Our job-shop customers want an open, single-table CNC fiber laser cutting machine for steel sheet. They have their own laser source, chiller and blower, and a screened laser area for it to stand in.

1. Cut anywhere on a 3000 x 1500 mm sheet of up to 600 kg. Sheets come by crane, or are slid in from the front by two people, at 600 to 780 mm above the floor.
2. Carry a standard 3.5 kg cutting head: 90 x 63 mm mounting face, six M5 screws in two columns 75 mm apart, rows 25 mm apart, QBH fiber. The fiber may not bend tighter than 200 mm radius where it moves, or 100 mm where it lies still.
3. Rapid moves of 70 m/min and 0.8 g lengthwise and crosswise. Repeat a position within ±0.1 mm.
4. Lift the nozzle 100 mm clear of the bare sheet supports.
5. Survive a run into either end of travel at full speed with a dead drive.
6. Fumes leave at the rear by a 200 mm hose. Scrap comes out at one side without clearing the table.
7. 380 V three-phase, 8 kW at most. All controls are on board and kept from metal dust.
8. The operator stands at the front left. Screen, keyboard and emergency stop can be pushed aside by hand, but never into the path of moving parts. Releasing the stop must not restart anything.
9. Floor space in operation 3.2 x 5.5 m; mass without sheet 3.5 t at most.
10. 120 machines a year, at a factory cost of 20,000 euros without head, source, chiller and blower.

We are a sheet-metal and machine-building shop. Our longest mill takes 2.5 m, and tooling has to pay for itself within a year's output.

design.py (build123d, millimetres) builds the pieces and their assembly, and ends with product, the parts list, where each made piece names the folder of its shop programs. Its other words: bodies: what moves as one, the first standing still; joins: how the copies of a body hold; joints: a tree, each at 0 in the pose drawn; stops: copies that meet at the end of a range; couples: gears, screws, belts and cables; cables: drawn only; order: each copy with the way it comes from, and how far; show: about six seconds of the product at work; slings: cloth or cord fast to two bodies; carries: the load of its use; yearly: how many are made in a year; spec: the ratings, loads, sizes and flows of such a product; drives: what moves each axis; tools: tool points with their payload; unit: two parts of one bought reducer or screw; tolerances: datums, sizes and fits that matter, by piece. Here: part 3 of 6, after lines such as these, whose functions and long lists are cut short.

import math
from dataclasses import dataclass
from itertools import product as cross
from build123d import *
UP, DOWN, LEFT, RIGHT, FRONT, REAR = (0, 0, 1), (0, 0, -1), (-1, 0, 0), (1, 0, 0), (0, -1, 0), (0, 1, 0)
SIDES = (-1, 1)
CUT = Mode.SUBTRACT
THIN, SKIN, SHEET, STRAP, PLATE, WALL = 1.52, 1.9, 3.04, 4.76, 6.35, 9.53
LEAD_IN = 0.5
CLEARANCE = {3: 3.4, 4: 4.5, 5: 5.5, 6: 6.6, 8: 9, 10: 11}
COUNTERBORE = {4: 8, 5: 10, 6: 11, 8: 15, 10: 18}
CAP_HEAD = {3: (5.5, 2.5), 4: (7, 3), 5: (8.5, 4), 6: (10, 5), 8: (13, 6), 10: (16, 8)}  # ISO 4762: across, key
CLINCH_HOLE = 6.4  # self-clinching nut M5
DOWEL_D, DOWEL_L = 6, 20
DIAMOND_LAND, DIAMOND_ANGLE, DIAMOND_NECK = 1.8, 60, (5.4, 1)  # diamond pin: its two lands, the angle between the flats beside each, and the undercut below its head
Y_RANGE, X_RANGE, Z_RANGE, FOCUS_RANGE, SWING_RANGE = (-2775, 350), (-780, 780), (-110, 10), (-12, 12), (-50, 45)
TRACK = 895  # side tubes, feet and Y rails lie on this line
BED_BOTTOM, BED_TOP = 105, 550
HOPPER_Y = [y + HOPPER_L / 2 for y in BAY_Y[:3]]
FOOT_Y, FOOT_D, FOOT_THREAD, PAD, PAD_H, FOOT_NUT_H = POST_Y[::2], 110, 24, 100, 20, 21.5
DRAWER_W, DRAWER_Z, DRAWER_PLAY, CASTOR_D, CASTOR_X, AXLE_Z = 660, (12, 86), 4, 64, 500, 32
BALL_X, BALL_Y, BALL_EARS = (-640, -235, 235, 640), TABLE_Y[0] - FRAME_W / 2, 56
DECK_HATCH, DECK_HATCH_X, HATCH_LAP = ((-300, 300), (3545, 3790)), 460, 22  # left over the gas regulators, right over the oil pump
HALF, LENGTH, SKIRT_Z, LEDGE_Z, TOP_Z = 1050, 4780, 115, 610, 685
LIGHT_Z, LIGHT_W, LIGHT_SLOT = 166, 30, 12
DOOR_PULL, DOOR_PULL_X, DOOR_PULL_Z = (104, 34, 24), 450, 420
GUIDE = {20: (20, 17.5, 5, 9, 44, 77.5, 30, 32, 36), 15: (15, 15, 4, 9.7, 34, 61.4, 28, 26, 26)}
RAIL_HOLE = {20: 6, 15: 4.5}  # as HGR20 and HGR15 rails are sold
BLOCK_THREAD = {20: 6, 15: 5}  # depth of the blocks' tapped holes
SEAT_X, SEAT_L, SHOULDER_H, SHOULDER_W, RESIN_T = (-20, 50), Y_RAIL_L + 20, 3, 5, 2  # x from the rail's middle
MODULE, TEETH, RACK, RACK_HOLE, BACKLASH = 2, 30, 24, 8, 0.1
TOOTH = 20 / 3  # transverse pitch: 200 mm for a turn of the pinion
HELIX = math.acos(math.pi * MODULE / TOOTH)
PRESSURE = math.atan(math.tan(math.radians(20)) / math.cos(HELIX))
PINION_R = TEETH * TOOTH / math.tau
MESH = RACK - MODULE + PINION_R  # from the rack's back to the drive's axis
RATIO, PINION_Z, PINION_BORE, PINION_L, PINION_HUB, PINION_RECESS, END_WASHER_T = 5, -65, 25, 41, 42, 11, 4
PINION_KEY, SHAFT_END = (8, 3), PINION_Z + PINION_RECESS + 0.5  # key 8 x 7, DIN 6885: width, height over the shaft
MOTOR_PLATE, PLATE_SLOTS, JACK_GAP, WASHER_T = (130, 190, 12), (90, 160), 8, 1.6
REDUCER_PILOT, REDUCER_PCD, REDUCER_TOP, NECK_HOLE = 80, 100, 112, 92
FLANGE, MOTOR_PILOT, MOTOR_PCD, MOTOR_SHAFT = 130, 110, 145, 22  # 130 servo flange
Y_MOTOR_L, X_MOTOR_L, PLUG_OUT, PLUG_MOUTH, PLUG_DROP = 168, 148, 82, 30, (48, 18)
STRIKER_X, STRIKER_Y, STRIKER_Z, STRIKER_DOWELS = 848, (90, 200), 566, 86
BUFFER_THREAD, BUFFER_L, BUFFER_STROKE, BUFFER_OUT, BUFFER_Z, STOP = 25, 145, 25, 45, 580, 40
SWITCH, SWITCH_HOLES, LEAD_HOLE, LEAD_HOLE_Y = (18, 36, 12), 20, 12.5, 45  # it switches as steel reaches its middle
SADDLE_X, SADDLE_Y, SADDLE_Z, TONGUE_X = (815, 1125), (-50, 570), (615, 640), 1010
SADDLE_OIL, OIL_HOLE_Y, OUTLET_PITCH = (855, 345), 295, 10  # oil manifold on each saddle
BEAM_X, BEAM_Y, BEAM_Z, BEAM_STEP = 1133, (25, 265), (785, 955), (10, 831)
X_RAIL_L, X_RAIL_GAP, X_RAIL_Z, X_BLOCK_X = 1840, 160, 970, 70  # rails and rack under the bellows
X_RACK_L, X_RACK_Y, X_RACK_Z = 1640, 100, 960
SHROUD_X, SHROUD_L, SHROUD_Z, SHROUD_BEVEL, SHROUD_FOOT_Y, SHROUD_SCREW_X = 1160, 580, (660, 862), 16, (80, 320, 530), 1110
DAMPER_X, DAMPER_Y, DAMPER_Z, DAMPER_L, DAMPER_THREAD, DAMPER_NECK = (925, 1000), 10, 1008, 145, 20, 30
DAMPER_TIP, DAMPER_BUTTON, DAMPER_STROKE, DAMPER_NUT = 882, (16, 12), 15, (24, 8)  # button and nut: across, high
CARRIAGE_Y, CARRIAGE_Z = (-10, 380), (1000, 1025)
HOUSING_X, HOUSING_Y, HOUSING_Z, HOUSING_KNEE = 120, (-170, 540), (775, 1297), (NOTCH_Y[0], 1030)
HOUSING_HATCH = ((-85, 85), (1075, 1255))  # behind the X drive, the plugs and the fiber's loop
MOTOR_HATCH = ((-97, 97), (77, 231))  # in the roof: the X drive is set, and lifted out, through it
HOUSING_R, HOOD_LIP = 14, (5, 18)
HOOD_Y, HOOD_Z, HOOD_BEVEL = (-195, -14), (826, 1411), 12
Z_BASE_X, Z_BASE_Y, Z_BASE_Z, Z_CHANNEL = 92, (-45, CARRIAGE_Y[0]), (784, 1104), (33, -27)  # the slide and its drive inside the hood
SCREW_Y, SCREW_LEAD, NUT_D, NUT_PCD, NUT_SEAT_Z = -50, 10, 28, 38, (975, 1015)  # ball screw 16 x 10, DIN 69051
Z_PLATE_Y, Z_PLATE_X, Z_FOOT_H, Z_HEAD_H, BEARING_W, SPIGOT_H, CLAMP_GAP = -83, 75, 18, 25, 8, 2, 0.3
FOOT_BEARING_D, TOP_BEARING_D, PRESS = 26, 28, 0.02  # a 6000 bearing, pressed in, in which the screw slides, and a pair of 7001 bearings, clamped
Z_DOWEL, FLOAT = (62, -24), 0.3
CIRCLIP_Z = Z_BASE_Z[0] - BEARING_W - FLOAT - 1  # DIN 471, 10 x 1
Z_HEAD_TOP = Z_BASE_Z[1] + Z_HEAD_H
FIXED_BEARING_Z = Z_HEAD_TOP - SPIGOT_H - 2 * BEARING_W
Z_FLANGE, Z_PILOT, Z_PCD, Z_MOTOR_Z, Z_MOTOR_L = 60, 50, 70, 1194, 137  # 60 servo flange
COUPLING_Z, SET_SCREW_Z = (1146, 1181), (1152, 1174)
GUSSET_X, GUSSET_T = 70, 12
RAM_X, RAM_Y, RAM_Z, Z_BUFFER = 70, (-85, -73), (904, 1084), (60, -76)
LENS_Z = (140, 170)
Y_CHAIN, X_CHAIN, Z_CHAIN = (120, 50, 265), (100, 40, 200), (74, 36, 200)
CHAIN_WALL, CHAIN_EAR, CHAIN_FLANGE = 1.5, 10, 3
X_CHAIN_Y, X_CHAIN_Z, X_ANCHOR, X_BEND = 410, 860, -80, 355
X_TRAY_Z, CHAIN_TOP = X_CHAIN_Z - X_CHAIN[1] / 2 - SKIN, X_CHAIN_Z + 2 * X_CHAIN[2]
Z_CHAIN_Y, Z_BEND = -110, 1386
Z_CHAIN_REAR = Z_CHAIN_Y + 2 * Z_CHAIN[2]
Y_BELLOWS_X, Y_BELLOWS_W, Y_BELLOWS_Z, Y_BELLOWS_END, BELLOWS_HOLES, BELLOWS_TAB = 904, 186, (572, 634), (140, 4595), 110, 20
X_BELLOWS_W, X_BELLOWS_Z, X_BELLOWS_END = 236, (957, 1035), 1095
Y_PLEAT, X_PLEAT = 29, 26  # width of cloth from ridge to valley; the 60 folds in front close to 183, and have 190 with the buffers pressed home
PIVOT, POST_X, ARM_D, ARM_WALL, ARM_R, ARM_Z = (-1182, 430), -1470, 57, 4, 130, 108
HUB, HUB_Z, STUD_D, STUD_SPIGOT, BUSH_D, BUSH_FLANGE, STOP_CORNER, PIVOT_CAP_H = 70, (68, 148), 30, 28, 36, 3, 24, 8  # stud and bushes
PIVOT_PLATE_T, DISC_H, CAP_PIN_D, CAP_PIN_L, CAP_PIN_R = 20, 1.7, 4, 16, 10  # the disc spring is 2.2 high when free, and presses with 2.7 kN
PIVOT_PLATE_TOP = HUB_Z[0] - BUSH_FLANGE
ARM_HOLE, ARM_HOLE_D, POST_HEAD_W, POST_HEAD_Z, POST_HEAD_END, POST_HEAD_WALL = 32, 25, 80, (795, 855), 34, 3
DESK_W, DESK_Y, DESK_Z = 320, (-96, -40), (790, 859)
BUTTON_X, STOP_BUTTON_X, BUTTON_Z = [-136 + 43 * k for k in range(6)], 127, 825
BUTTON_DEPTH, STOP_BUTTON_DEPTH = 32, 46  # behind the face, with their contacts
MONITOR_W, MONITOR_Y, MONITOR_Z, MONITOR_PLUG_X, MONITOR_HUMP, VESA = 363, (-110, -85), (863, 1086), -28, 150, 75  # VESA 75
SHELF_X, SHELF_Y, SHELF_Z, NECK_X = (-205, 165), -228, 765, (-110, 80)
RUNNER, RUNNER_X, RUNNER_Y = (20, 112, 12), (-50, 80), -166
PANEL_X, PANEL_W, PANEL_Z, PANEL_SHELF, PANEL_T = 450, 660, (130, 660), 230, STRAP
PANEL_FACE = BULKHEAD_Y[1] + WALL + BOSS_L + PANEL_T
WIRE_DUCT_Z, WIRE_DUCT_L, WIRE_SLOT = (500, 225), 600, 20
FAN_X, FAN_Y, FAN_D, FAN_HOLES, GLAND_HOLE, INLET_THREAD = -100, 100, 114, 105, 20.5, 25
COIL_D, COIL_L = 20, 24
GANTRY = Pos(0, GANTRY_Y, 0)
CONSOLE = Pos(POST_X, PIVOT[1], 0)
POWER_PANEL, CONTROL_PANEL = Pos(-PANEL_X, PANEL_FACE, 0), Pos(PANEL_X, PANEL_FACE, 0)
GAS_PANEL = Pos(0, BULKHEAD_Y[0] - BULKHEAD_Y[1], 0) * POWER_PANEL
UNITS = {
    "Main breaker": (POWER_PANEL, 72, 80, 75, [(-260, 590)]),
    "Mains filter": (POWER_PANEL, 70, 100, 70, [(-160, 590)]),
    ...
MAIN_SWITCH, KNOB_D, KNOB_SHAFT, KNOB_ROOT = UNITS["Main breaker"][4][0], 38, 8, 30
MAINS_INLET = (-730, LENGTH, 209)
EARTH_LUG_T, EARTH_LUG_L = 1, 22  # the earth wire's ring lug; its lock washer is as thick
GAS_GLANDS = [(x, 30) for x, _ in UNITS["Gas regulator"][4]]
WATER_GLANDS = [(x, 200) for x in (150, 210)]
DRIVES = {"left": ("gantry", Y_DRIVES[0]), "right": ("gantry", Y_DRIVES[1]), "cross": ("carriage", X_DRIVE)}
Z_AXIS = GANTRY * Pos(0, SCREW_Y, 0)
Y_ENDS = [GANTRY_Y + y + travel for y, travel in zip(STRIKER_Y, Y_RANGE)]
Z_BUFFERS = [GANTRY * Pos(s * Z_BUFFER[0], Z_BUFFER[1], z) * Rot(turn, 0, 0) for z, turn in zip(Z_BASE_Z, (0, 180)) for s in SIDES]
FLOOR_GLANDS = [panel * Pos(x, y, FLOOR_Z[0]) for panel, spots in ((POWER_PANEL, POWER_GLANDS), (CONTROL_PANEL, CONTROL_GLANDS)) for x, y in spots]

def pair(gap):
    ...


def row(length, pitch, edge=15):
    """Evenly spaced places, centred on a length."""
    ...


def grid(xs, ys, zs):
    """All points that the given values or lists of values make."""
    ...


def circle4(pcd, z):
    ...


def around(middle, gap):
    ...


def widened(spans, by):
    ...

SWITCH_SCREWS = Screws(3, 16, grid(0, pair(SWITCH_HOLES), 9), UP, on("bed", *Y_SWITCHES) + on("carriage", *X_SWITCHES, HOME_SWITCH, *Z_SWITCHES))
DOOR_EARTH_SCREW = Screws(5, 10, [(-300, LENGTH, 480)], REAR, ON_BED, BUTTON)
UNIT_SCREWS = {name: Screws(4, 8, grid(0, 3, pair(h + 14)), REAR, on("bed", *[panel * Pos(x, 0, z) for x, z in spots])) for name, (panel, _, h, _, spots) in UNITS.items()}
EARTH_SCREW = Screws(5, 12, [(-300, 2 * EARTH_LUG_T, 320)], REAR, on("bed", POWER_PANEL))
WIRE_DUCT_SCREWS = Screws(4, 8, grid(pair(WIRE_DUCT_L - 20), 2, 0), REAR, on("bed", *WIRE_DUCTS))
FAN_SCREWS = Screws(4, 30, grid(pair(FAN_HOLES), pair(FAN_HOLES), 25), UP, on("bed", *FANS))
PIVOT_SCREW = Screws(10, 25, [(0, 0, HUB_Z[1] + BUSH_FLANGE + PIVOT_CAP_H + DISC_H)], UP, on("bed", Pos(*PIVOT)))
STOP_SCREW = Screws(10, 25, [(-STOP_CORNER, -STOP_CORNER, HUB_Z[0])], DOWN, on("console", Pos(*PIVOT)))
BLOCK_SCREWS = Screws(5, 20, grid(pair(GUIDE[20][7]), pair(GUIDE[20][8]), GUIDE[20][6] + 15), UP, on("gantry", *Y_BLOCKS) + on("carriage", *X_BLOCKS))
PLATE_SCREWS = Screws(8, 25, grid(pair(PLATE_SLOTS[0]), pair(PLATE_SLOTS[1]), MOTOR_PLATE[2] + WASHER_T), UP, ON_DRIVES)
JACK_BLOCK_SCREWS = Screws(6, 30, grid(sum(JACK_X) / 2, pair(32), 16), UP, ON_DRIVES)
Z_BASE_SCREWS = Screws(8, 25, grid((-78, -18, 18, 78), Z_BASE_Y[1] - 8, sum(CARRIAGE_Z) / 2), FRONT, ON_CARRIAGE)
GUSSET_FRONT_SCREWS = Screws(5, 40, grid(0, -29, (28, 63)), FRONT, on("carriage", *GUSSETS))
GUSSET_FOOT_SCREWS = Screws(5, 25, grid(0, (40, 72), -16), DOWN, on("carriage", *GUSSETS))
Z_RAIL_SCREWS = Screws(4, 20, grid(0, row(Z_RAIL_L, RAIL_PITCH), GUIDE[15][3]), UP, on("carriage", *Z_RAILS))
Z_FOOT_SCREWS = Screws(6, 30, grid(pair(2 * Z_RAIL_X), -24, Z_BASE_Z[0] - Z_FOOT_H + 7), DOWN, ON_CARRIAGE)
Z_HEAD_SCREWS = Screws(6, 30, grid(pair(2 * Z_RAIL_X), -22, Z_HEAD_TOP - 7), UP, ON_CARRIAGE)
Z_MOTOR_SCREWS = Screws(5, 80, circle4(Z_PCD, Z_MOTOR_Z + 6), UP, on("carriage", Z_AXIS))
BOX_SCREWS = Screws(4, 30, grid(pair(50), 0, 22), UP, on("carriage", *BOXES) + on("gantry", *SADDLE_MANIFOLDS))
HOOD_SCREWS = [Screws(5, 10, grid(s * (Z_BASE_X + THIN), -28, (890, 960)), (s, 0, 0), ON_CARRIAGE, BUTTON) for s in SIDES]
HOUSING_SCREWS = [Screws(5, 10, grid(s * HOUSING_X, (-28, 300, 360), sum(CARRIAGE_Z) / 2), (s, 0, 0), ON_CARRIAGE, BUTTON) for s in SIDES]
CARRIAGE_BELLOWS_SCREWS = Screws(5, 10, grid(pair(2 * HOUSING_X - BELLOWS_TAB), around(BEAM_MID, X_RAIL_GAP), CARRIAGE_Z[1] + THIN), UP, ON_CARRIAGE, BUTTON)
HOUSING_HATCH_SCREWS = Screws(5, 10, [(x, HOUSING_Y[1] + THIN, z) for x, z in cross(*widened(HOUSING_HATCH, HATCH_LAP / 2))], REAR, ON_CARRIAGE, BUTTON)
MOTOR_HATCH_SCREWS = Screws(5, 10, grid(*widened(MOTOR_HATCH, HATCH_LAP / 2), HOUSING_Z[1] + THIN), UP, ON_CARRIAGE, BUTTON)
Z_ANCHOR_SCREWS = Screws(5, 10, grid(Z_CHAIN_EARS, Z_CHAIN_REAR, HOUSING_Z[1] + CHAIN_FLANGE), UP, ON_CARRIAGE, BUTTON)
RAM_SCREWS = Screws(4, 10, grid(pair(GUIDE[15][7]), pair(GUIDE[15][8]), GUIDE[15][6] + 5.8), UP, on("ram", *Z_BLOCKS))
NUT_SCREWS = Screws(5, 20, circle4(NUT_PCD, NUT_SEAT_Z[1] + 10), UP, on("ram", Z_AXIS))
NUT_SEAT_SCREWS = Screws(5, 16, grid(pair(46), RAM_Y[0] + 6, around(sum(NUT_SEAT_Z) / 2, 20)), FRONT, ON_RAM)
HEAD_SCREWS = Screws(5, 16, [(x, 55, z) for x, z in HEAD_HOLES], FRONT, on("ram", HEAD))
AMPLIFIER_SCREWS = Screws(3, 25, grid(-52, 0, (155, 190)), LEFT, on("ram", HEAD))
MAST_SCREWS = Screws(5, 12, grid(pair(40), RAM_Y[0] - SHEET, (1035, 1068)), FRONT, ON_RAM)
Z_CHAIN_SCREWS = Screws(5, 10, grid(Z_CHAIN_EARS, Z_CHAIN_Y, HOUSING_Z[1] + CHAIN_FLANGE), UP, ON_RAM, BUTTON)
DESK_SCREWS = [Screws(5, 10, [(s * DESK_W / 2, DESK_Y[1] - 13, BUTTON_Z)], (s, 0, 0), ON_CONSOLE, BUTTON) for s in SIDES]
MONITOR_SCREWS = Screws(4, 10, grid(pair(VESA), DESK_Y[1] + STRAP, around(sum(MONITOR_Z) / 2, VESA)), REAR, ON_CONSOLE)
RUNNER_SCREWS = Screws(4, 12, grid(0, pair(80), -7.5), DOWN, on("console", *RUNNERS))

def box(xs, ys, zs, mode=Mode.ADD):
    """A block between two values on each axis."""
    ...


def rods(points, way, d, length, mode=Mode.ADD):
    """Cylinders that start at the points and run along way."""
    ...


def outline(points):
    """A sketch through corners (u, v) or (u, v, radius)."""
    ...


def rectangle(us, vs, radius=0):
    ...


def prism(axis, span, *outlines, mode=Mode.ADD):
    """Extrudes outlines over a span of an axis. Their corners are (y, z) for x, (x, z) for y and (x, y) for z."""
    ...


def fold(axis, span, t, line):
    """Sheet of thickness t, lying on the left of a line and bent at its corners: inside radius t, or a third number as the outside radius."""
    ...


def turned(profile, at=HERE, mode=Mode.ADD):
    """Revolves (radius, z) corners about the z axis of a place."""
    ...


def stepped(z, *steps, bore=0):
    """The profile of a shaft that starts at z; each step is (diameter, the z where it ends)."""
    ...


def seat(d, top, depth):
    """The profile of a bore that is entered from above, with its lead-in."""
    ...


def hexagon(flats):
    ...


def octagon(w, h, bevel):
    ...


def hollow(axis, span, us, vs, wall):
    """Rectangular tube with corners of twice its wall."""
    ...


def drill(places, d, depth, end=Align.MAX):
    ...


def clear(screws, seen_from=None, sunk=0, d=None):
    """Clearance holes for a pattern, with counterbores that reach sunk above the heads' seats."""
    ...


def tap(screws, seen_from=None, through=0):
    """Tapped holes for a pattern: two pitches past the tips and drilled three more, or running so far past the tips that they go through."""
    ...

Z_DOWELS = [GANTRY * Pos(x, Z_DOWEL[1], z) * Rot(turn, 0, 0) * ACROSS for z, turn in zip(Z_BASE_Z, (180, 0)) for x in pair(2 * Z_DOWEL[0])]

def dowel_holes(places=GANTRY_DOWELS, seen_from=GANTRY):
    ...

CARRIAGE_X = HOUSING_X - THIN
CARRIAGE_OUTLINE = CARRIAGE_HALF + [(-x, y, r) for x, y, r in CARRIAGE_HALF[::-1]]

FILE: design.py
def make_carriage_plate():
    with BuildPart() as plate:
        prism("z", CARRIAGE_Z, CARRIAGE_OUTLINE)
        rods([(0, X_RACK_Y + MESH, CARRIAGE_Z[0])], UP, NECK_HOLE, CARRIAGE_Z[1] - CARRIAGE_Z[0], CUT)
        clear(BLOCK_SCREWS, GANTRY, sunk=10)
        clear(GUSSET_FOOT_SCREWS, GANTRY, sunk=9)
        for screws in (PLATE_SCREWS, JACK_BLOCK_SCREWS):
            tap(screws, GANTRY, through=14)
        for screws in (Z_BASE_SCREWS, CARRIAGE_BELLOWS_SCREWS, BOX_SCREWS, SWITCH_SCREWS, *HOUSING_SCREWS):
            tap(screws, GANTRY)
    return plate.part


def make_z_base():
    with BuildPart() as base:
        box(pair(2 * Z_BASE_X), Z_BASE_Y, Z_BASE_Z)
        box(pair(2 * Z_CHANNEL[0]), (Z_BASE_Y[0], Z_CHANNEL[1]), Z_BASE_Z, CUT)
        clear(Z_BASE_SCREWS, sunk=30)
        clear(GUSSET_FRONT_SCREWS, GANTRY, sunk=6)
        for screws in (Z_RAIL_SCREWS, Z_FOOT_SCREWS, Z_HEAD_SCREWS, SWITCH_SCREWS, *HOOD_SCREWS):
            tap(screws, GANTRY)
        dowel_holes(Z_DOWELS)
    return base.part


GUSSET_OUTLINE = [(0, 0), (88, 0), (88, 20, 6), (20, 80, 6), (0, 80)]


def make_gusset():
    with BuildPart() as gusset:
        prism("x", pair(GUSSET_T), GUSSET_OUTLINE)
        tap(GUSSET_FRONT_SCREWS)
        tap(GUSSET_FOOT_SCREWS)
    return gusset.part


Z_PLATE_OUTLINE = rectangle(pair(2 * Z_PLATE_X), (Z_PLATE_Y, Z_BASE_Y[1]), 4)


def buffer_holes():
    places = [GANTRY.inverse() * place for place in Z_BUFFERS]
    drill(places, 4, 10)
    drill(places, 3.3, 12)


def make_z_foot_plate():
    with BuildPart() as plate:
        prism("z", (Z_BASE_Z[0] - Z_FOOT_H, Z_BASE_Z[0]), Z_PLATE_OUTLINE)
        turned(seat(FOOT_BEARING_D - PRESS / 2, Z_BASE_Z[0], BEARING_W), Pos(0, SCREW_Y), CUT)
        rods([(0, SCREW_Y, Z_BASE_Z[0])], DOWN, 22, Z_FOOT_H, CUT)
        clear(Z_FOOT_SCREWS, sunk=7)
        buffer_holes()
        dowel_holes(Z_DOWELS)
    return plate.part


def make_z_top_plate():
    with BuildPart() as plate:
        prism("z", (Z_BASE_Z[1], Z_HEAD_TOP), Z_PLATE_OUTLINE)
        turned(seat(TOP_BEARING_D, Z_HEAD_TOP, Z_HEAD_TOP - FIXED_BEARING_Z), Pos(0, SCREW_Y), CUT)
        rods([(0, SCREW_Y, Z_HEAD_TOP)], DOWN, 22, Z_HEAD_H, CUT)
        clear(Z_HEAD_SCREWS, sunk=7)
        tap(Z_MOTOR_SCREWS, GANTRY)
        buffer_holes()
        dowel_holes(Z_DOWELS)
    return plate.part


def make_z_motor_mount():
    """Its spigot centres in the bearings' seat and clamps their outer rings; the gap under its foot takes up the rings' tolerance."""
    with BuildPart() as mount:
        box(pair(Z_FLANGE), pair(Z_FLANGE), (Z_HEAD_TOP + CLAMP_GAP, Z_MOTOR_Z))
        rods([(0, 0, Z_HEAD_TOP - SPIGOT_H)], UP, TOP_BEARING_D - 0.04, SPIGOT_H + CLAMP_GAP)
        turned(stepped(Z_HEAD_TOP - SPIGOT_H, (23, COUPLING_Z[0] - 2), (34, Z_MOTOR_Z)), mode=CUT)
        turned(seat(Z_PILOT, Z_MOTOR_Z, 4), mode=CUT)
        rods(grid(0, 0, SET_SCREW_Z), RIGHT, 11, Z_FLANGE, CUT)  # for the coupling's key
        clear(Z_MOTOR_SCREWS)
    return mount.part


def make_nut_seat():
    with BuildPart() as block:
        box(pair(60), (RAM_Y[1] - SCREW_Y, 20), NUT_SEAT_Z)
        turned(seat(NUT_D, NUT_SEAT_Z[1], NUT_SEAT_Z[1] - NUT_SEAT_Z[0]), mode=CUT)
        tap(NUT_SCREWS)
        tap(NUT_SEAT_SCREWS, Z_AXIS)
    return block.part


def make_ram():
    with BuildPart() as ram:
        prism("y", RAM_Y, rectangle(pair(2 * RAM_X), RAM_Z, 3))
        clear(RAM_SCREWS, GANTRY, sunk=7)
        clear(NUT_SEAT_SCREWS, sunk=6)
        tap(HEAD_SCREWS, GANTRY, through=4)
        tap(MAST_SCREWS, through=4)
    return ram.part


def make_chain_mast():
    top = HOUSING_Z[1]
    with BuildPart() as mast:
        fold("x", pair(Z_CHAIN[0] + 4 * CHAIN_EAR), SHEET, [(RAM_Y[0], 1020), (RAM_Y[0], top), (Z_CHAIN_Y - 24, top)])
        prism("z", (top - SHEET, top), rectangle(pair(56), (HOOD_Y[0], Z_CHAIN_Y + 12.5), 4), mode=CUT)
        clear(MAST_SCREWS)
        clear(Z_CHAIN_SCREWS, d=CLINCH_HOLE)
    return mast.part


def make_z_hood():
    side = Z_BASE_X + THIN
    half = [(side - HOOD_BEVEL, HOOD_Y[0]), (side, HOOD_Y[0] + HOOD_BEVEL), (side, HOOD_Y[1])]
    with BuildPart() as hood:
        fold("z", HOOD_Z, THIN, [(-x, y) for x, y in half[::-1]] + half)
        fold("x", pair(2 * half[0][0] - 4 * THIN), THIN, [(HOOD_Y[0], HOOD_Z[0] + 10), (HOOD_Y[0], HOOD_Z[0] - 2 * THIN), (HOOD_Y[0] + HOOD_LIP[0], HOOD_Z[0] - HOOD_LIP[1])])
        prism("x", pair(2 * side), [(-110, HOOD_Z[1]), (HOOD_Y[1], HOOD_Z[1] - 85), (HOOD_Y[1], HOOD_Z[1])], mode=CUT)
        for screws in HOOD_SCREWS:
            clear(screws)
    return hood.part


def make_housing_cheek(side):
    (front, rear), bottom, top = HOUSING_Y, HOUSING_Z[0], HOUSING_Z[1]
    knee_y, knee_z = HOUSING_KNEE
    x, wall = side * HOUSING_X, (side * HOUSING_X, side * CARRIAGE_X)
    with BuildPart() as cheek:
        fold("z", HOUSING_Z, THIN, [(side * (Z_BASE_X + 4), front), (x, front, HOUSING_R), (x, front + 20)][::side])
        prism("x", wall, [(front + 20, bottom), (0, bottom), (0, CARRIAGE_Z[0] - 10), (knee_y, CARRIAGE_Z[0] - 10), (knee_y, knee_z, 3), (BEAM_Y[1] + 10, knee_z, 3),
                          (BEAM_Y[1] + 10, CARRIAGE_Z[0]), (CARRIAGE_Y[1], CARRIAGE_Z[0]), (CARRIAGE_Y[1] + 30, knee_z), (rear, knee_z), (rear, top, 2 * THIN), (front + 20, top)])
        clear(HOUSING_SCREWS[side > 0])
        rods([(x, y, z) for _, y, z in HOOD_SCREWS[0].seats], (-side, 0, 0), 11, THIN, CUT)  # for the hood's screws
        if side > 0:
            # Near the right end of the travel the chain's bend dips through the stem of this slot
            low, high = around(CHAIN_TOP, X_CHAIN[1] + 4)
            prism("x", wall, rectangle(around(X_CHAIN_Y, X_CHAIN[0] + 4 * CHAIN_EAR), (low, high), 2), mode=CUT)
            prism("x", wall, rectangle(around(X_CHAIN_Y, X_CHAIN[0] + 6), (low - 108, low + 10), 4), mode=CUT)
    return cheek.part

def make_housing_top():
    with BuildPart() as top:
        fold("x", pair(2 * CARRIAGE_X), THIN, [(HOUSING_Y[1], HOUSING_KNEE[1]), (HOUSING_Y[1], HOUSING_Z[1]), (HOUSING_Y[0] + 20, HOUSING_Z[1])])
        prism("z", (HOUSING_Z[1] - THIN, HOUSING_Z[1]), rectangle(pair(2 * CARRIAGE_X), (HOUSING_Y[0] + THIN, 0), HOUSING_R - THIN))
        prism("z", (HOUSING_Z[1] - THIN, HOUSING_Z[1]), rectangle(*MOTOR_HATCH, 10), mode=CUT)
        clear(MOTOR_HATCH_SCREWS, d=CLINCH_HOLE)
        prism("z", (HOUSING_Z[1] - THIN, HOUSING_Z[1]), rectangle(pair(2 * Z_BASE_X + 8), (HOOD_Y[0], HOOD_Y[1] + 3), 2), rectangle(pair(56), around(Z_CHAIN_REAR, Z_CHAIN[1]), 4), mode=CUT)
        prism("y", (HOUSING_Y[1] - THIN, HOUSING_Y[1]), rectangle(*HOUSING_HATCH, 20), mode=CUT)
        clear(Z_ANCHOR_SCREWS, d=CLINCH_HOLE)
        clear(HOUSING_HATCH_SCREWS, d=CLINCH_HOLE)
    return top.part


def make_housing_hatch():
    with BuildPart() as hatch:
        prism("y", (HOUSING_Y[1], HOUSING_Y[1] + THIN), rectangle(*widened(HOUSING_HATCH, HATCH_LAP), 10))
        clear(HOUSING_HATCH_SCREWS)
    return hatch.part


def make_motor_hatch():
    with BuildPart() as hatch:
        prism("z", (HOUSING_Z[1], HOUSING_Z[1] + THIN), rectangle(*widened(MOTOR_HATCH, HATCH_LAP), 10))
        clear(MOTOR_HATCH_SCREWS)
    return hatch.part


# ================================================================ console
def make_pivot_spacer():
    with BuildPart() as spacer:
        box((-975, -855), around(PIVOT[1], 60), (PIVOT_PLATE_TOP, BED_BOTTOM))
    return spacer.part


def make_pivot_plate():
    """The head of the screw under the hub's corner swings round the nose, and meets a shoulder at each end of the range."""
    head, nose, reach, tail, half = CAP_HEAD[STOP_SCREW.size][0] / 2, 25, 44, -850 - PIVOT[0], 38

    def spot(swing, out, aside=0):
        return tuple(Vector(out, aside).rotate(Axis.Z, 225 + swing))[:2]

    low, high = SWING_RANGE
    bow = spot((low + high) / 2, nose / math.cos(math.radians(high - low) / 2))
    left, front = spot(low, reach, -head), spot(high, reach, head)
    notch = [(*left, 2), (*spot(low, nose, -head), 7), (*bow, nose), (*spot(high, nose, head), 7), (*front, 2)]
    with BuildPart() as plate:
        prism("z", (PIVOT_PLATE_TOP - PIVOT_PLATE_T, PIVOT_PLATE_TOP), [(tail, front[1], 3), (tail, half, 3), (left[0], half, 12), *notch])
        turned(seat(STUD_SPIGOT, PIVOT_PLATE_TOP, PIVOT_PLATE_T), mode=CUT)
    return plate.part


STUD_Z = (PIVOT_PLATE_TOP - PIVOT_PLATE_T + 3, HUB_Z[1] + BUSH_FLANGE - 1)  # ends 1 under the cap, so that the spring squeezes the bushes
STUD_PLAY = 0.1
STUD_R = (STUD_D - STUD_PLAY) / 2


def make_pivot_stud():
    (low, high), spigot = STUD_Z, (STUD_SPIGOT - STUD_PLAY) / 2
    with BuildPart() as stud:
        turned([(0, low), (spigot, low), (spigot, PIVOT_PLATE_TOP), (STUD_R, PIVOT_PLATE_TOP), (STUD_R, high - 1), (STUD_R - 1, high), (0, high)])
        tap(PIVOT_SCREW)
        rods([(CAP_PIN_R, 0, high)], DOWN, CAP_PIN_D, CAP_PIN_L / 2 + 1, CUT)
    return stud.part


PIVOT_CAP_D = 56


def make_pivot_cap():
    r, bore = PIVOT_CAP_D / 2, CLEARANCE[PIVOT_SCREW.size] / 2
    with BuildPart() as cap:
        turned([(bore, 0), (r, 0), (r, PIVOT_CAP_H - 2), (r - 2, PIVOT_CAP_H), (bore, PIVOT_CAP_H)])
        rods([(CAP_PIN_R, 0, 0)], UP, CAP_PIN_D + 0.2, PIVOT_CAP_H, CUT)  # a pin keeps the cap from turning its screw loose
    return cap.part


def make_arm_hub():
    with BuildPart() as hub:
        box(pair(HUB), pair(HUB), HUB_Z)
        chamfer(hub.edges().filter_by(Plane.XY), LEAD_IN)
        r = BUSH_D / 2
        turned([(0, HUB_Z[0]), (r + LEAD_IN, HUB_Z[0]), (r, HUB_Z[0] + LEAD_IN), (r, HUB_Z[1] - LEAD_IN), (r + LEAD_IN, HUB_Z[1]), (0, HUB_Z[1])], mode=CUT)
        tap(STOP_SCREW)
    return hub.part


ARM_REACH, ARM_TOP = PIVOT[0] - HUB / 2 - POST_X, POST_HEAD_Z[0]


def make_arm():
    with BuildPart() as arm:
        with BuildLine(Plane.XZ):
            FilletPolyline((ARM_REACH, ARM_Z), (0, ARM_Z), (0, ARM_TOP), radius=ARM_R)
        with BuildSketch(Plane((ARM_REACH, 0, ARM_Z), z_dir=LEFT)):
            Circle(ARM_D / 2)
            Circle(ARM_D / 2 - ARM_WALL, mode=CUT)
        sweep()
        rods([(ARM_REACH - ARM_HOLE, 0, ARM_Z)], REAR, ARM_HOLE_D, ARM_D, CUT)  # the cables enter here
    return arm.part


def make_post_head():
    with BuildPart() as head:
        hollow("y", (DESK_Y[1] + STRAP, POST_HEAD_END), pair(POST_HEAD_W), POST_HEAD_Z, POST_HEAD_WALL)
        rods([(0, 0, ARM_TOP)], UP, 40, 2 * POST_HEAD_WALL, CUT)
    return head.part


def make_post_cap():
    with BuildPart() as cap:
        prism("y", (POST_HEAD_END, POST_HEAD_END + SHEET), rectangle(pair(POST_HEAD_W), POST_HEAD_Z, 2 * POST_HEAD_WALL))
    return cap.part


def make_console_plate():
    """Carries the monitor, closes the button box from behind, and folds forward as the shelf."""
    (front, back), inner, behind = DESK_Y, DESK_W / 2 - SKIN, DESK_Y[1] + STRAP
    with BuildPart() as plate:
        fold("x", NECK_X, STRAP, [(SHELF_Y, SHELF_Z - STRAP), (behind, SHELF_Z - STRAP), (behind, BUTTON_Z)])
        fold("z", (DESK_Z[0] + 2 * SKIN, DESK_Z[1] - 2 * SKIN), STRAP, [(inner, front + 5), (inner, behind), (-inner, behind), (-inner, front + 5)])
        prism("z", (SHELF_Z - STRAP, SHELF_Z), rectangle(SHELF_X, (SHELF_Y, front), 10))
        prism("y", (back, behind), rectangle(pair(120), (BUTTON_Z, sum(MONITOR_Z) / 2 + 55), 10))
        prism("y", (back, behind), rectangle(pair(POST_HEAD_W - 8), (POST_HEAD_Z[0] + 4, POST_HEAD_Z[1] - 4), 4), mode=CUT)
        clear(MONITOR_SCREWS)
        tap(RUNNER_SCREWS, CONSOLE, through=1)
        for screws in DESK_SCREWS:
            tap(screws, through=1)
    return plate.part


def make_shelf_runner():
    with BuildPart() as runner:
        box(pair(RUNNER[0]), pair(RUNNER[1]), (-RUNNER[2], 0))
        clear(RUNNER_SCREWS, sunk=5)
    return runner.part


def make_button_box():
    front, back = DESK_Y
    with BuildPart() as case:
        fold("x", pair(DESK_W - 4 * SKIN), SKIN, [(back, DESK_Z[1]), (front, DESK_Z[1]), (front, DESK_Z[0]), (back, DESK_Z[0])])
        fold("z", (DESK_Z[0] + 2 * SKIN, DESK_Z[1] - 2 * SKIN), SKIN, [(-DESK_W / 2, back), (-DESK_W / 2, front), (DESK_W / 2, front), (DESK_W / 2, back)])
        rods(grid(BUTTON_X, front, BUTTON_Z), REAR, 16.2, SKIN, CUT)  # IEC 60947-5-1 panel holes
        rods([(STOP_BUTTON_X, front, BUTTON_Z)], REAR, 22.3, SKIN, CUT)
        prism("z", (DESK_Z[1] - SKIN, DESK_Z[1]), rectangle(around(MONITOR_PLUG_X, 14), around(back, 32), 4), mode=CUT)  # the monitor's cable
        for screws in DESK_SCREWS:
            clear(screws)
    return case.part


# ================================================================ bought: fasteners
def make_screw(size, length):
    across, key = CAP_HEAD[size]
    with BuildPart() as screw:
        turned(stepped(-length, (size, 0), (across, size)))
        prism("z", (size / 2, size), hexagon(key), mode=CUT)
    return screw.part


def make_button_screw():
    with BuildPart() as screw:
        turned([(0, -10), (2.5, -10), (2.5, 0), (4.75, 0), (4.75, 0.4), (4.3, 1.1), (1.9, 2.75), (0, 2.75)])
        prism("z", (1, 2.75), hexagon(3), mode=CUT)
    return screw.part


def make_set_screw(size, length):
    with BuildPart() as screw:
        turned(stepped(-length, (size, 0)))
        prism("z", (-0.625 * size, 0), hexagon(size / 2), mode=CUT)
    return screw.part


def make_nut(thread, flats, height):
    with BuildPart() as nut:
        prism("z", (0, height), hexagon(flats))
        Hole(thread / 2)
    return nut.part


def make_round(z, *steps, bore=0):
    """A plain round part: a dowel, ring, bush, standoff or buffer."""
    with BuildPart() as part:
        turned(stepped(z, *steps, bore=bore))
    return part.part


def make_diamond_pin():
    """A round shank, p6 in its H7 hole, and a head that is relieved to two lands, which face along x."""
    r, land = DOWEL_D / 2, DIAMOND_LAND / 2
    slope = math.tan(math.radians(DIAMOND_ANGLE / 2))
    tip = math.sqrt(r ** 2 - land ** 2) + land / slope
    with BuildPart() as pin:
        turned(stepped(-DOWEL_L / 2, (DOWEL_D + PRESS, 0), (DOWEL_D, DOWEL_L / 2)))
        rims = pin.edges().filter_by(GeomType.CIRCLE).sort_by(Axis.Z)
        chamfer([rims[0], rims[-1]], LEAD_IN)
        turned(stepped(0, (2 * DOWEL_D, DIAMOND_NECK[1]), bore=DIAMOND_NECK[0]), mode=CUT)
        prism("z", (0, DOWEL_L / 2), *[[(-tip, 0), (0, s * tip * slope), (tip, 0), (tip, s * DOWEL_D), (-tip, s * DOWEL_D)] for s in SIDES], mode=CUT)
    return pin.part


# ================================================================ bought: bed and table
def make_foot():
    r = FOOT_D / 2
    with BuildPart() as foot:
        turned([(0, 0), (r, 0, 3), (r, 28, 10), (22, 34), (FOOT_THREAD / 2, 34), (FOOT_THREAD / 2, 135), (0, 135)])
        prism("z", (34, 46), hexagon(30))
    return foot.part


def make_ball_unit():
    with BuildPart() as unit:
        prism("z", (0, 2), [(-42, 0, 7), (0, -27, 22), (42, 0, 7), (0, 27, 22)])
        turned([(0, 2), (21, 2), (21, 18), (14, 26), (0, 26)])
        with Locations((0, 0, 21)):
            Sphere(12.7)
        rods(grid(pair(BALL_EARS), 0, 0), UP, CLEARANCE[5], 2, CUT)
    return unit.part


def make_y_buffer():
    """From its button: the rod, as long as the stroke, and the threaded body."""
    return make_round(0, (22, 12), (8, 12 + BUFFER_STROKE), (BUFFER_THREAD, BUFFER_L))


def make_x_buffer():
    return make_round(0, DAMPER_BUTTON, (6, DAMPER_BUTTON[1] + DAMPER_STROKE), (DAMPER_THREAD, DAMPER_L))


def make_door_pull():
    """A pocket with a rim, and a barb on each long wall that snaps behind the door."""
    width, height, depth = DOOR_PULL
    with BuildPart() as pull:
        prism("y", (0, 2), rectangle(pair(width + 12), pair(height + 12), 8))
        prism("y", (-depth, 0), rectangle(pair(width), pair(height), 4))
        prism("x", pair(30), *[[(-SKIN - 0.1, s * height / 2), (-SKIN - 0.1, s * (height / 2 + 0.7)), (-8, s * height / 2)] for s in SIDES])
        prism("y", (1.5 - depth, 0), rectangle(pair(width - 3), pair(height - 3), 2.5), mode=CUT)
        prism("y", (0, 2), rectangle(pair(width - 3), (1.5 - height / 2, height / 2 - 8), 2.5), mode=CUT)  # leaves a lip for the fingers
    return pull.part


def make_led_bar(length):
    with BuildPart() as bar:
        box(pair(length), pair(24), (0, 8))
        box(pair(length - 6), pair(LIGHT_SLOT), (0, 5), CUT)
    return bar.part


# ================================================================ bought: guides and drives
def rail_section(size, play=0):
    w, h = GUIDE[size][0] / 2 + play, GUIDE[size][1]
    half = [(w, 0), (w, 0.25 * h), (w - 2.5, 0.4 * h), (w - 2.5, 0.6 * h), (w, 0.75 * h), (w, h + play)]
    return half + [(-x, z) for x, z in half[::-1]]


def make_rail(size, length, screws):
    with BuildPart() as rail:
        prism("y", pair(length), rail_section(size))
        clear(screws, sunk=10, d=RAIL_HOLE[size])
    return rail.part


def block_holes(size):
    return grid(pair(GUIDE[size][7]), pair(GUIDE[size][8]), GUIDE[size][6])


def make_guide_block(size):
    _, _, screw, _, width, length, top, _, along = GUIDE[size]
    with BuildPart() as block:
        box(pair(width), pair(along + 14), (4.5, top))
        box(pair(width - 2), pair(length), (4.5, top - 1))  # end caps with wipers
        prism("y", pair(length), rail_section(size, 0.04), mode=CUT)
        rods(block_holes(size), DOWN, screw, BLOCK_THREAD[size], CUT)
    return block.part


def make_rack(length, screws):
    skew, lean = RACK * math.tan(HELIX), math.tan(PRESSURE)
    gap, root = TOOTH / 4 + BACKLASH / 2, RACK - 2.25 * MODULE
    notch = [(RACK, -gap - MODULE * lean), (root, -gap + 1.25 * MODULE * lean), (root, gap - 1.25 * MODULE * lean), (RACK, gap + MODULE * lean)]
    reach = round(length / 2 / TOOTH)
    teeth = [(x, y + k * TOOTH) for k in range(-reach, reach + 1) for x, y in notch][2:-2]
    with BuildPart() as rack:
        extrude(Pos(0, -skew / 2) * outline([(0, teeth[0][1]), *teeth, (0, teeth[-1][1])]), amount=math.hypot(RACK, skew), dir=(0, skew, RACK), clean=False)
        with Locations(*[spot * Pos(0, 0, 7) for spot in screws.spots]):
            CounterBoreHole(CLEARANCE[6] / 2, COUNTERBORE[6] / 2, 7, RACK)
    return rack.part


def make_pinion():
    base = PINION_R * math.cos(PRESSURE)
    twist = RACK * math.tan(HELIX) / PINION_R

    def flank(tooth, side):
        points = []
        for r in (base, (base + PINION_R + MODULE) / 2, PINION_R + MODULE):
            roll = math.acos(base / r)
            angle = math.tau * tooth / TEETH + twist / 2 + side * ((TOOTH / 4 - BACKLASH / 2) / PINION_R + math.tan(PRESSURE) - PRESSURE - math.tan(roll) + roll)
            points.append(Vector(r * math.cos(angle), r * math.sin(angle), PINION_Z))
        return points

    def root(point):
        return Vector(point.X, point.Y).normalized() * (PINION_R - 1.25 * MODULE) + Vector(0, 0, PINION_Z)

    edges = []
    for k in range(TEETH):
        rising, falling, following = flank(k, -1), flank(k, 1), flank(k + 1, -1)
        edges += [Edge.make_line(root(rising[0]), rising[0]), Edge.make_three_point_arc(*rising), Edge.make_line(rising[2], falling[2]),
                  Edge.make_three_point_arc(*falling[::-1]), Edge.make_line(falling[0], root(falling[0])), Edge.make_line(root(falling[0]), root(following[0]))]
    with BuildPart() as pinion:
        add(Solid.extrude_linear_with_rotation(Face(Wire(edges)), (0, 0, PINION_Z), (0, 0, RACK), -math.degrees(twist)))
        rods([(0, 0, PINION_Z + RACK)], UP, PINION_HUB, PINION_L - RACK)
        turned(stepped(PINION_Z, (36, PINION_Z + PINION_RECESS), (PINION_BORE, PINION_Z + PINION_L)), mode=CUT)
        box((0, PINION_BORE / 2 + PINION_KEY[1] + 0.3), pair(PINION_KEY[0]), (PINION_Z, PINION_Z + PINION_L), CUT)
    return pinion.part


def make_reducer():
    with BuildPart() as housing:
        turned(stepped(-22, (REDUCER_PILOT - 0.04, MOTOR_PLATE[2]), (115, 45), (108, 85)))
        prism("z", (85, REDUCER_TOP), octagon(FLANGE, FLANGE, 8))
        turned(stepped(-22, (35.1, 14.95), (81, 38.05), (46, REDUCER_TOP - 7), (MOTOR_PILOT, REDUCER_TOP)), mode=CUT)
        rods(circle4(REDUCER_PCD, MOTOR_PLATE[2]), UP, 6, 14, CUT)
        rods(circle4(MOTOR_PCD, REDUCER_TOP), DOWN, 8, 18, CUT)
    return housing.part


def make_reducer_output():
    """The planet carrier with its shaft and key. The pinion is pressed on, so that the key has no play to hammer in."""
    end, shoulder = SHAFT_END, PINION_Z + PINION_L
    with BuildPart() as shaft:
        turned(stepped(end, (PINION_BORE + PRESS, shoulder), (35, 15), (80, 38)))
        box((0, PINION_BORE / 2 + PINION_KEY[1]), pair(PINION_KEY[0]), (end, shoulder))
        rods([(0, 0, end)], UP, 8, 22, CUT)
        rods([(0, 0, 19.9)], UP, 18.1, 20, CUT)
    return shaft.part


def make_reducer_input():
    """The sun wheel with its keyed hub."""
    with BuildPart() as hub:
        turned(stepped(20, (18, 42), (45, 100)))
        rods([(0, 0, REDUCER_TOP - 55)], UP, MOTOR_SHAFT, 55, CUT)
        box((0, 14.3), pair(8), (REDUCER_TOP - 55, 100), CUT)
    return hub.part


def motor_body(flange, pcd, t, length):
    """A servo's square flange and its body, bevelled at the corners for the screws."""
    prism("z", (0, t), rectangle(pair(flange), pair(flange), flange / 16))
    prism("z", (t, length), octagon(flange, flange, flange * 0.3))
    rods(circle4(pcd, 0), UP, CLEARANCE[8 if flange == FLANGE else 5], t, CUT)


def make_motor(length):
    with BuildPart() as case:
        motor_body(FLANGE, MOTOR_PCD, 12, length - 32)
        turned([(0, length - 32), (55, length - 32), (55, length, 5), (0, length)])  # encoder cap
        rods([(0, 0, 0)], DOWN, MOTOR_PILOT - 0.04, 6)
        turned(stepped(-6, (MOTOR_SHAFT + 0.1, 19.95), (71, length - 49.95), (12.1, length - 22), (41, length - 12)), mode=CUT)
        plugs = [length - drop for drop in PLUG_DROP]  # keyed elbow plugs: power, encoder
        rods(grid(0, 50, plugs), REAR, 20, PLUG_OUT - 50)
        rods(grid(-PLUG_MOUTH, PLUG_OUT, plugs), RIGHT, 24, PLUG_MOUTH + 14)
    return case.part


def make_motor_rotor(length):
    with BuildPart() as rotor:
        turned(stepped(-55, (MOTOR_SHAFT - 0.02, 20), (70, length - 50), (12, length - 19), (40, length - 16)))  # shaft, magnets, encoder disc
        box((0, 14), pair(7.98), (-52, -16))
    return rotor.part


def make_z_motor():
    with BuildPart() as case:
        motor_body(Z_FLANGE, Z_PCD, 6, Z_MOTOR_L)
        rods([(0, 0, 0)], DOWN, Z_PILOT - 0.04, 3)
        box((-44, -29), pair(22), (40, 80))  # keyed plugs: power with brake, encoder
        turned(stepped(-3, (14.1, 11.95), (31, 70.05), (14.1, 84), (45, 92), (14.1, 120), (27, 126)), mode=CUT)
    return case.part


def make_z_rotor():
    with BuildPart() as rotor:
        turned(stepped(-30, (14, 12), (30, 70), (14, 86), (44, 90), (14, 122), (26, 124)))  # shaft, magnets, brake disc, encoder disc
        box((6, 7), pair(14), (-30, -10), CUT)
    return rotor.part


def make_ball_screw():
    """The top pair of bearings alone sets its height: its lower journal slides in the foot bearing, between a shoulder and a circlip that both stand clear."""
    with BuildPart() as screw:
        turned(stepped(CIRCLIP_Z - 2, (9.99, CIRCLIP_Z), (9.6, CIRCLIP_Z + 1.1), (9.99, Z_BASE_Z[0] + FLOAT), (13, Z_BASE_Z[0] + 3), (16, FIXED_BEARING_Z), (12 + PRESS / 2, FIXED_BEARING_Z + 2 * BEARING_W - 1),
                       (12, COUPLING_Z[0] - 4), (10, COUPLING_Z[0] + 14)))
        box((4, 5), pair(10), (COUPLING_Z[0], COUPLING_Z[0] + 14), CUT)
    return screw.part


def make_ball_nut():
    top = NUT_SEAT_Z[1]
    with BuildPart() as nut:
        turned(stepped(top - 47, (NUT_D - 0.04, top), (48, top + 10), bore=16.1))
        box(pair(50), pair(40), (top - 47, top + 10), Mode.INTERSECT)
        clear(NUT_SCREWS)
    return nut.part


def make_circlip():
    with BuildPart() as clip:
        turned(stepped(0, (13.2, 1), bore=9.6))
        box((0, 7), pair(1.5), (0, 1), CUT)
    return clip.part


def make_bearing_nut():
    with BuildPart() as nut:
        turned(stepped(0, (16.5, 4)))
        prism("z", (4, 12), hexagon(18))
        Hole(6)
    return nut.part


def make_coupling():
    with BuildPart() as coupling:
        turned(stepped(COUPLING_Z[0], (30, COUPLING_Z[0] + 12), (27, COUPLING_Z[1] - 12), (30, COUPLING_Z[1])))
        turned(stepped(COUPLING_Z[0], (10.02, COUPLING_Z[0] + 16), (14.02, COUPLING_Z[1])), mode=CUT)
        rods(grid(0, 0, SET_SCREW_Z), RIGHT, 4, 15, CUT)
    return coupling.part


# ================================================================ bought: chains and bellows
def make_chain(chain, lower, upper):
    """An energy chain about the centre of its bend. Both runs lie toward -y and end in a flange with two ears."""
    width, height, radius = chain
    total = lower + math.pi * radius + upper

    def spot(s, out):
        """A point s along the centre line and out from it."""
        angle = min(max((s - lower) / radius, 0), math.pi)
        return ((radius + out) * math.sin(angle) + (s - lower - angle * radius) * math.cos(angle), -(radius + out) * math.cos(angle))

    links = round(total / (1.3 * height))
    stops = [total * k / links for k in range(links + 1)]
    spans = [(a + (3 if a else 1), b - (3 if b < stops[-1] else 1)) for a, b in zip(stops, stops[1:])]
    half = height / 2
    edges = [[p for (a, b), joint in zip(spans, stops[1:]) for p in (spot(a, e * half), spot(b, e * half), spot(joint, e * (half - 7)))][:-1] for e in SIDES]
    lids = [[spot(a, e * half), spot(b, e * half), spot(b, e * (half - CHAIN_WALL)), spot(a, e * (half - CHAIN_WALL))] for a, b in spans for e in SIDES]
    with BuildPart() as band:
        for y, z in ((-lower, -radius), (-upper, radius)):
            box(pair(width + 4 * CHAIN_EAR - 6), (y, y + CHAIN_FLANGE), around(z, height))
            box(pair(width - 2 - 2 * CHAIN_WALL), (y, y + CHAIN_FLANGE), around(z, height - 2 * CHAIN_WALL), CUT)
            rods(grid(pair(width + 2 * CHAIN_EAR), y, z), REAR, CLEARANCE[5], CHAIN_FLANGE, CUT)
        for s in SIDES:
            prism("x", (s * (width / 2 - 1 - CHAIN_WALL), s * (width / 2 - 1)), edges[0] + edges[1][::-1])
        rods([(x - 0.3, *spot(joint, 0)) for joint in stops[1:-1] for x in pair(width - 1.4)], RIGHT, height / 2, 0.6)  # hinge pins
        prism("x", pair(width - 2 - 2 * CHAIN_WALL), *lids)
    return band.part


def make_bellows(length, stretch, pleat, width, zs, feet, holes):
    """Pleated cloth from y = 0 (the moving end) to length, with cloth for a further stretch, between two end frames whose tabs lie at the heights in feet."""
    folds = math.ceil(1.04 * (length + stretch) / (2 * pleat))
    (hem, top), depth = zs, math.sqrt(pleat ** 2 - (length / (2 * folds)) ** 2)
    pleats = [(THIN + (length - 2 * THIN) * k / (2 * folds), top - depth * (k % 2)) for k in range(2 * folds + 1)]
    with BuildPart() as bellows:
        prism("x", pair(width), [(THIN, hem), *pleats, (length - THIN, hem)])
        prism("x", pair(width - 2), [(THIN, hem), *[(y, z - 1.5) for y, z in pleats], (length - THIN, hem)], mode=CUT)
        for y, way, z in ((0, -1, feet[0]), (length, 1, feet[1])):
            box(pair(width), (y, y - way * THIN), (max(hem, min(z + SHOULDER_H + 1, top - depth)), max(z + THIN, top)))
            box(pair(holes + 18), (y, y - way * THIN), (z, top))
            box(pair(holes + 18), (y, y + way * BELLOWS_TAB), (z, z + THIN))
            rods(grid(pair(holes), y + way * BELLOWS_TAB / 2, z), UP, CLEARANCE[5], THIN, CUT)
    return bellows.part


def make_y_bellows(length, stretch):
    return make_bellows(length, stretch, Y_PLEAT, Y_BELLOWS_W, Y_BELLOWS_Z, (SADDLE_Z[1], BED_TOP), BELLOWS_HOLES)


def make_beam_bellows():
    return make_bellows(X_BELLOWS_END - HOUSING_X, X_RANGE[1], X_PLEAT, X_BELLOWS_W, X_BELLOWS_Z, (CARRIAGE_Z[1], X_RAIL_Z), X_RAIL_GAP)


# ================================================================ bought: cutting head, from the nozzle's tip
WINDOW_Z = (99, 218)


def make_cutting_head():
    with BuildPart() as head:
        turned([(0, 15), (21, 15), (21, 29), (26, 51), (0, 51)])  # lock ring and sensing body
        prism("z", (51, 205), octagon(64, 64, 4))
        prism("x", pair(54), [(-32, 114), (-37, 126), (-37, 188), (-32, 200)])
        rods([(0, -37, sum(LENS_Z) / 2)], FRONT, 42, 2)
        prism("z", (205, 256), octagon(56, 60, 4))  # collimator
        turned([(0, 256), (22.5, 256), (22.5, 318), (17.5, 318), (17.5, 332), (14, 345), (10, 345), (10, 385), (6, 400), (0, 400)])  # QBH socket and plug
        box(pair(60), (32, 48), (114, 177))
        prism("y", (48, 60), rectangle(pair(90), (114, 177), 4))
        rods(grid(pair(42), 22, 256), UP, 10, 16)  # water fittings
        rods([(0, 26, 250)], REAR, 12, 10)  # focus motor's socket
        box((32, 56), pair(20), (82, 104))
        rods([(47, 0, 104)], UP, 14, 20)  # gas fitting
        box((-46, -32), pair(20), (68, 80))  # sensor socket
        turned(stepped(15, (14, 24), (24, LENS_Z[0] + FOCUS_RANGE[0]), (38.1, LENS_Z[1] + FOCUS_RANGE[1]), (24, 315)), mode=CUT)
        for z in WINDOW_Z:
            box(pair(40.2), (-32, 20.1), around(z, 10.2), CUT)
        clear(HEAD_SCREWS)
        drill(HEAD_SCREWS.places(), 9, 7, Align.MIN)
        tap(AMPLIFIER_SCREWS, through=2)
    return head.part


def make_window_drawer():
    with BuildPart() as drawer:
        box(pair(40), (-32, 20), pair(10))
        box(pair(54), (-35, -32), pair(16))
        rods(grid(pair(42), -35, 0), FRONT, 11, 6)
    return drawer.part


def make_nozzle():
    with BuildPart() as nozzle:
        turned([(0.75, 0), (2.5, 0), (14, 8), (14, 11), (7, 11), (7, 22), (5, 22), (0.75, 2)])
    return nozzle.part


def make_amplifier():
    with BuildPart() as case:
        prism("x", (-52, -32), rectangle(pair(36), (140, 205), 3))
        rods([(-42, 0, 132)], UP, 8, 8)
        rods([(-42, 0, 205)], UP, 12, 12)
        clear(AMPLIFIER_SCREWS)
    return case.part


# ================================================================ bought: electrics
def make_switch():
    with BuildPart() as switch:
        box(pair(SWITCH[0]), pair(SWITCH[1]), (0, SWITCH[2]))
        clear(SWITCH_SCREWS)
        drill(SWITCH_SCREWS.places(), 6, 4, Align.MIN)
    return switch.part


def make_distributor(ports, rows=(11,)):
    with BuildPart() as block:
        prism("z", (0, 22), rectangle(pair(64), pair(36), 3))
        rods(grid(row(30 + OUTLET_PITCH * (ports - 1), OUTLET_PITCH), -18, rows), FRONT, 8, 6)
        clear(BOX_SCREWS)
    return block.part


def unit_back(name):
    """The back plate of a unit on a panel, with its two ears; gives the unit's width, height and depth."""
    _, w, h, depth, _ = UNITS[name]
    box(pair(min(w, 40)), (0, 3), pair(h + 26))
    clear(UNIT_SCREWS[name])
    return w, h, depth


def make_servo_drive(name):
    with BuildPart() as drive:
        w, h, depth = unit_back(name)
        box(pair(w), (0, depth - 10), pair(h))
        prism("z", pair(h), *[rectangle((w / 2 - 5, w / 2), around(y, 4)) for y in range(64, 130, 8)], mode=CUT)  # cooling fins
        prism("y", (depth - 10, depth), *[rectangle(around(x, 14), (-h / 2, 30)) for x in pair(30)], rectangle(pair(36), (55, 72)))  # sockets, display
    return drive.part


def make_switchgear(name, poles):
    with BuildPart() as gear:
        w, h, depth = unit_back(name)
        box(pair(w), (0, depth - 12), pair(h))
        prism("y", (depth - 12, depth), *[rectangle(around(w * ((k + 0.5) / poles - 0.5), w / poles - 2), pair(h / 2)) for k in range(poles)])
    return gear.part


def make_earth_lug():
    with BuildPart() as lug:
        turned(stepped(0, (10, EARTH_LUG_T), bore=5.3))
        box((4, EARTH_LUG_L), pair(5), (0, EARTH_LUG_T))
        rods([(EARTH_LUG_L, 0, 3.5)], LEFT, 6, 9)  # crimp barrel
        rods([(EARTH_LUG_L, 0, 3.5)], LEFT, 4.2, 7, CUT)
    return lug.part


def make_main_breaker():
    with BuildPart() as breaker:
        add(make_switchgear("Main breaker", 4))
        rods([(0, KNOB_ROOT, 0)], REAR, KNOB_SHAFT, UNITS["Main breaker"][3], CUT)
    return breaker.part


def make_main_knob():
    """The breaker's shaft reaches the rear door, and ends outside it in a knob."""
    door = LENGTH - PANEL_FACE
    with BuildPart() as knob:
        rods([(0, KNOB_ROOT, 0)], REAR, KNOB_SHAFT - 0.1, door - KNOB_ROOT)
        rods([(0, door - 10, 0)], REAR, KNOB_D, 12)
        prism("y", (door, door + 20), rectangle(pair(10), pair(KNOB_D - 4), 4))
    return knob.part


def make_slot_grommet(slot, face):
    """Lines a slot that the loom passes; its lip lies on the face at this x."""
    with BuildPart() as grommet:
        for lip, xs in ((0, (face, face + 5)), (4, (face - 2, face)), (-3, (face - 2, face + 5))):
            prism("x", xs, slot(lip), mode=CUT if lip < 0 else Mode.ADD)
    return grommet.part


def make_vented_case(name):
    with BuildPart() as case:
        w, h, depth = unit_back(name)
        prism("y", (0, depth), rectangle(pair(w), pair(h), 3))
        prism("y", (depth - 3, depth), *[rectangle(around(x, 4), pair(h - 30)) for x in row(w, 12)], mode=CUT)
    return case.part


def make_valve(name):
    """A block with ports above and below, and a coil, knob or third port in front."""
    with BuildPart() as valve:
        w, h, depth = unit_back(name)
        box(pair(w), (0, depth), pair(h / 2))
        rods([(0, depth / 2, -h / 2)], UP, w - 8, h)
        rods([(0, depth, 0)], REAR, COIL_D, COIL_L)
    return valve.part


def make_oil_pump():
    with BuildPart() as pump:
        w, h, depth = unit_back("Oil pump")
        prism("z", (-h / 2, 20), rectangle(pair(w - 10), (3, depth - 5), 15))
        prism("z", (20, h / 2), rectangle(pair(w), (0, depth), 6))
        rods([(-35, depth, 65)], REAR, 42, 12)  # gauge
    return pump.part


def make_wire_duct():
    with BuildPart() as duct:
        box(pair(WIRE_DUCT_L), (0, 60), pair(40))
        box(pair(WIRE_DUCT_L), (2, 60), pair(36), CUT)
        prism("z", pair(40), *[rectangle(around(x, 13), (6, 60)) for x in row(WIRE_DUCT_L, WIRE_SLOT)], mode=CUT)
        clear(WIRE_DUCT_SCREWS)
    return duct.part


def make_fan():
    with BuildPart() as fan:
        prism("z", (0, 25), rectangle(pair(120), pair(120), 5))
        turned(stepped(0, (FAN_D, 25), bore=45), mode=CUT)
        with Locations((0, 0, 12.5)):
            with PolarLocations(39.5, 7):
                Box(38, 22, 1.5, rotation=(40, 0, 0))
        clear(FAN_SCREWS)
    return fan.part


def make_fan_filter():
    """A mat in a magnetic frame, which is pulled off for cleaning."""
    with BuildPart() as mat:
        prism("z", (-12, 0), rectangle(pair(140), pair(140), 6))
        prism("z", (-3, 0), rectangle(pair(120), pair(120), 3), mode=CUT)
    return mat.part


def make_disc_spring():
    """As fitted: its cone is pressed down to 0.2."""
    with BuildPart() as disc:
        turned([(5.1, DISC_H - 1.5), (13, 0), (14, 0), (14, 1.5), (6.5, DISC_H), (5.1, DISC_H)])
    return disc.part


def make_monitor():
    with BuildPart() as case:
        prism("y", (MONITOR_Y[0] + 2, MONITOR_Y[1]), rectangle(pair(MONITOR_W), MONITOR_Z, 4))
        prism("y", (MONITOR_Y[1], DESK_Y[1]), rectangle(pair(220), around(sum(MONITOR_Z) / 2, MONITOR_HUMP), 20))
        tap(MONITOR_SCREWS, through=3)
    return case.part

def make_screen():
    with BuildPart() as screen:
        prism("y", (MONITOR_Y[0], MONITOR_Y[0] + 2), rectangle(pair(MONITOR_W - 4), (MONITOR_Z[0] + 2, MONITOR_Z[1] - 2), 2))
    return screen.part


def make_keyboard():
    with BuildPart() as keyboard:
        prism("z", (0, 9), rectangle(pair(236), pair(104), 5))
        with Locations((0, 0, 10)):
            with GridLocations(16, 18, 14, 5):
                Box(13, 15, 4)
    return keyboard.part


def make_mouse():
    with BuildPart() as mouse:
        prism("z", (0, 32), rectangle(pair(60), pair(100), 28))
        prism("x", pair(60), [(-51, 0), (51, 0), (51, 10), (-8, 42, 70), (-51, 10)], mode=Mode.INTERSECT)
    return mouse.part


def make_stop_button():
    with BuildPart() as button:
        turned([(0, -STOP_BUTTON_DEPTH), (10, -STOP_BUTTON_DEPTH), (10, -12), (11, -12), (11, 0), (14, 0), (14, 10), (20, 10), (20, 21, 7), (0, 23)])
    return button.part


# ================================================================ where each copy stands, and on which body
def facing(point, way, along=None):
    return Plane(point, x_dir=along, z_dir=way).location


def under(screws, depth):
    """Nuts or standoffs below a pattern's heads, pointing away from them."""
    return [(body, place * spot * Pos(0, 0, -depth) * FLIP) for body, place in screws.on for spot in screws.spots]


FLIP = Rot(0, 180, 0)
HOPPERS = [(s, y) for s in SIDES for y in HOPPER_Y]
DRAWERS = {f"drawer {k + 1}": y for k, y in enumerate(HOPPER_Y)}
CASTORS = [(body, facing((x, y + s * DRAWER_W / 2, AXLE_Z), (0, s, 0))) for body, y in DRAWERS.items() for s in SIDES for x in pair(2 * CASTOR_X)]
FEET = [Pos(s * TRACK, y, 0) for s in SIDES for y in FOOT_Y]
GLANDS = FLOOR_GLANDS + [GAS_PANEL * Pos(x, y, PANEL_Z[0]) for x, y in GAS_GLANDS + WATER_GLANDS]
INLET = facing(MAINS_INLET, REAR, RIGHT)
Y_BUFFERS = [facing((s * STRIKER_X, y, BUFFER_Z), (0, e, 0), UP) for s in SIDES for e, y in zip(SIDES, Y_ENDS)]
X_BUFFERS = [GANTRY * facing((s * DAMPER_TIP, DAMPER_Y, DAMPER_Z), (s, 0, 0), UP) for s in SIDES]
EARTH_LUG = POWER_PANEL * facing(EARTH_SCREW.seats[0], REAR, DOWN) * Pos(0, 0, -EARTH_LUG_T)
DOOR_LUG = facing(DOOR_EARTH_SCREW.seats[0], FRONT, DOWN) * Pos(0, 0, SKIN + EARTH_LUG_T)
KNOB = POWER_PANEL * Pos(MAIN_SWITCH[0], 0, MAIN_SWITCH[1])
BUTTONS = [CONSOLE * facing((x, DESK_Y[0], BUTTON_Z), FRONT, RIGHT) for x in (*BUTTON_X, STOP_BUTTON_X)]
PINIONS = [(f"{name} pinion", place) for name, (_, place) in DRIVES.items()]
FIXED_BEARINGS = [Z_AXIS * Pos(0, 0, FIXED_BEARING_Z + k * BEARING_W) for k in range(2)]
FOOT_BEARING = Z_AXIS * Pos(0, 0, Z_BASE_Z[0] - BEARING_W)
SHROUDS = [GANTRY * Pos(s * SHROUD_X, SHROUD_L / 2, 0) for s in SIDES]
LIGHT_MID = 360
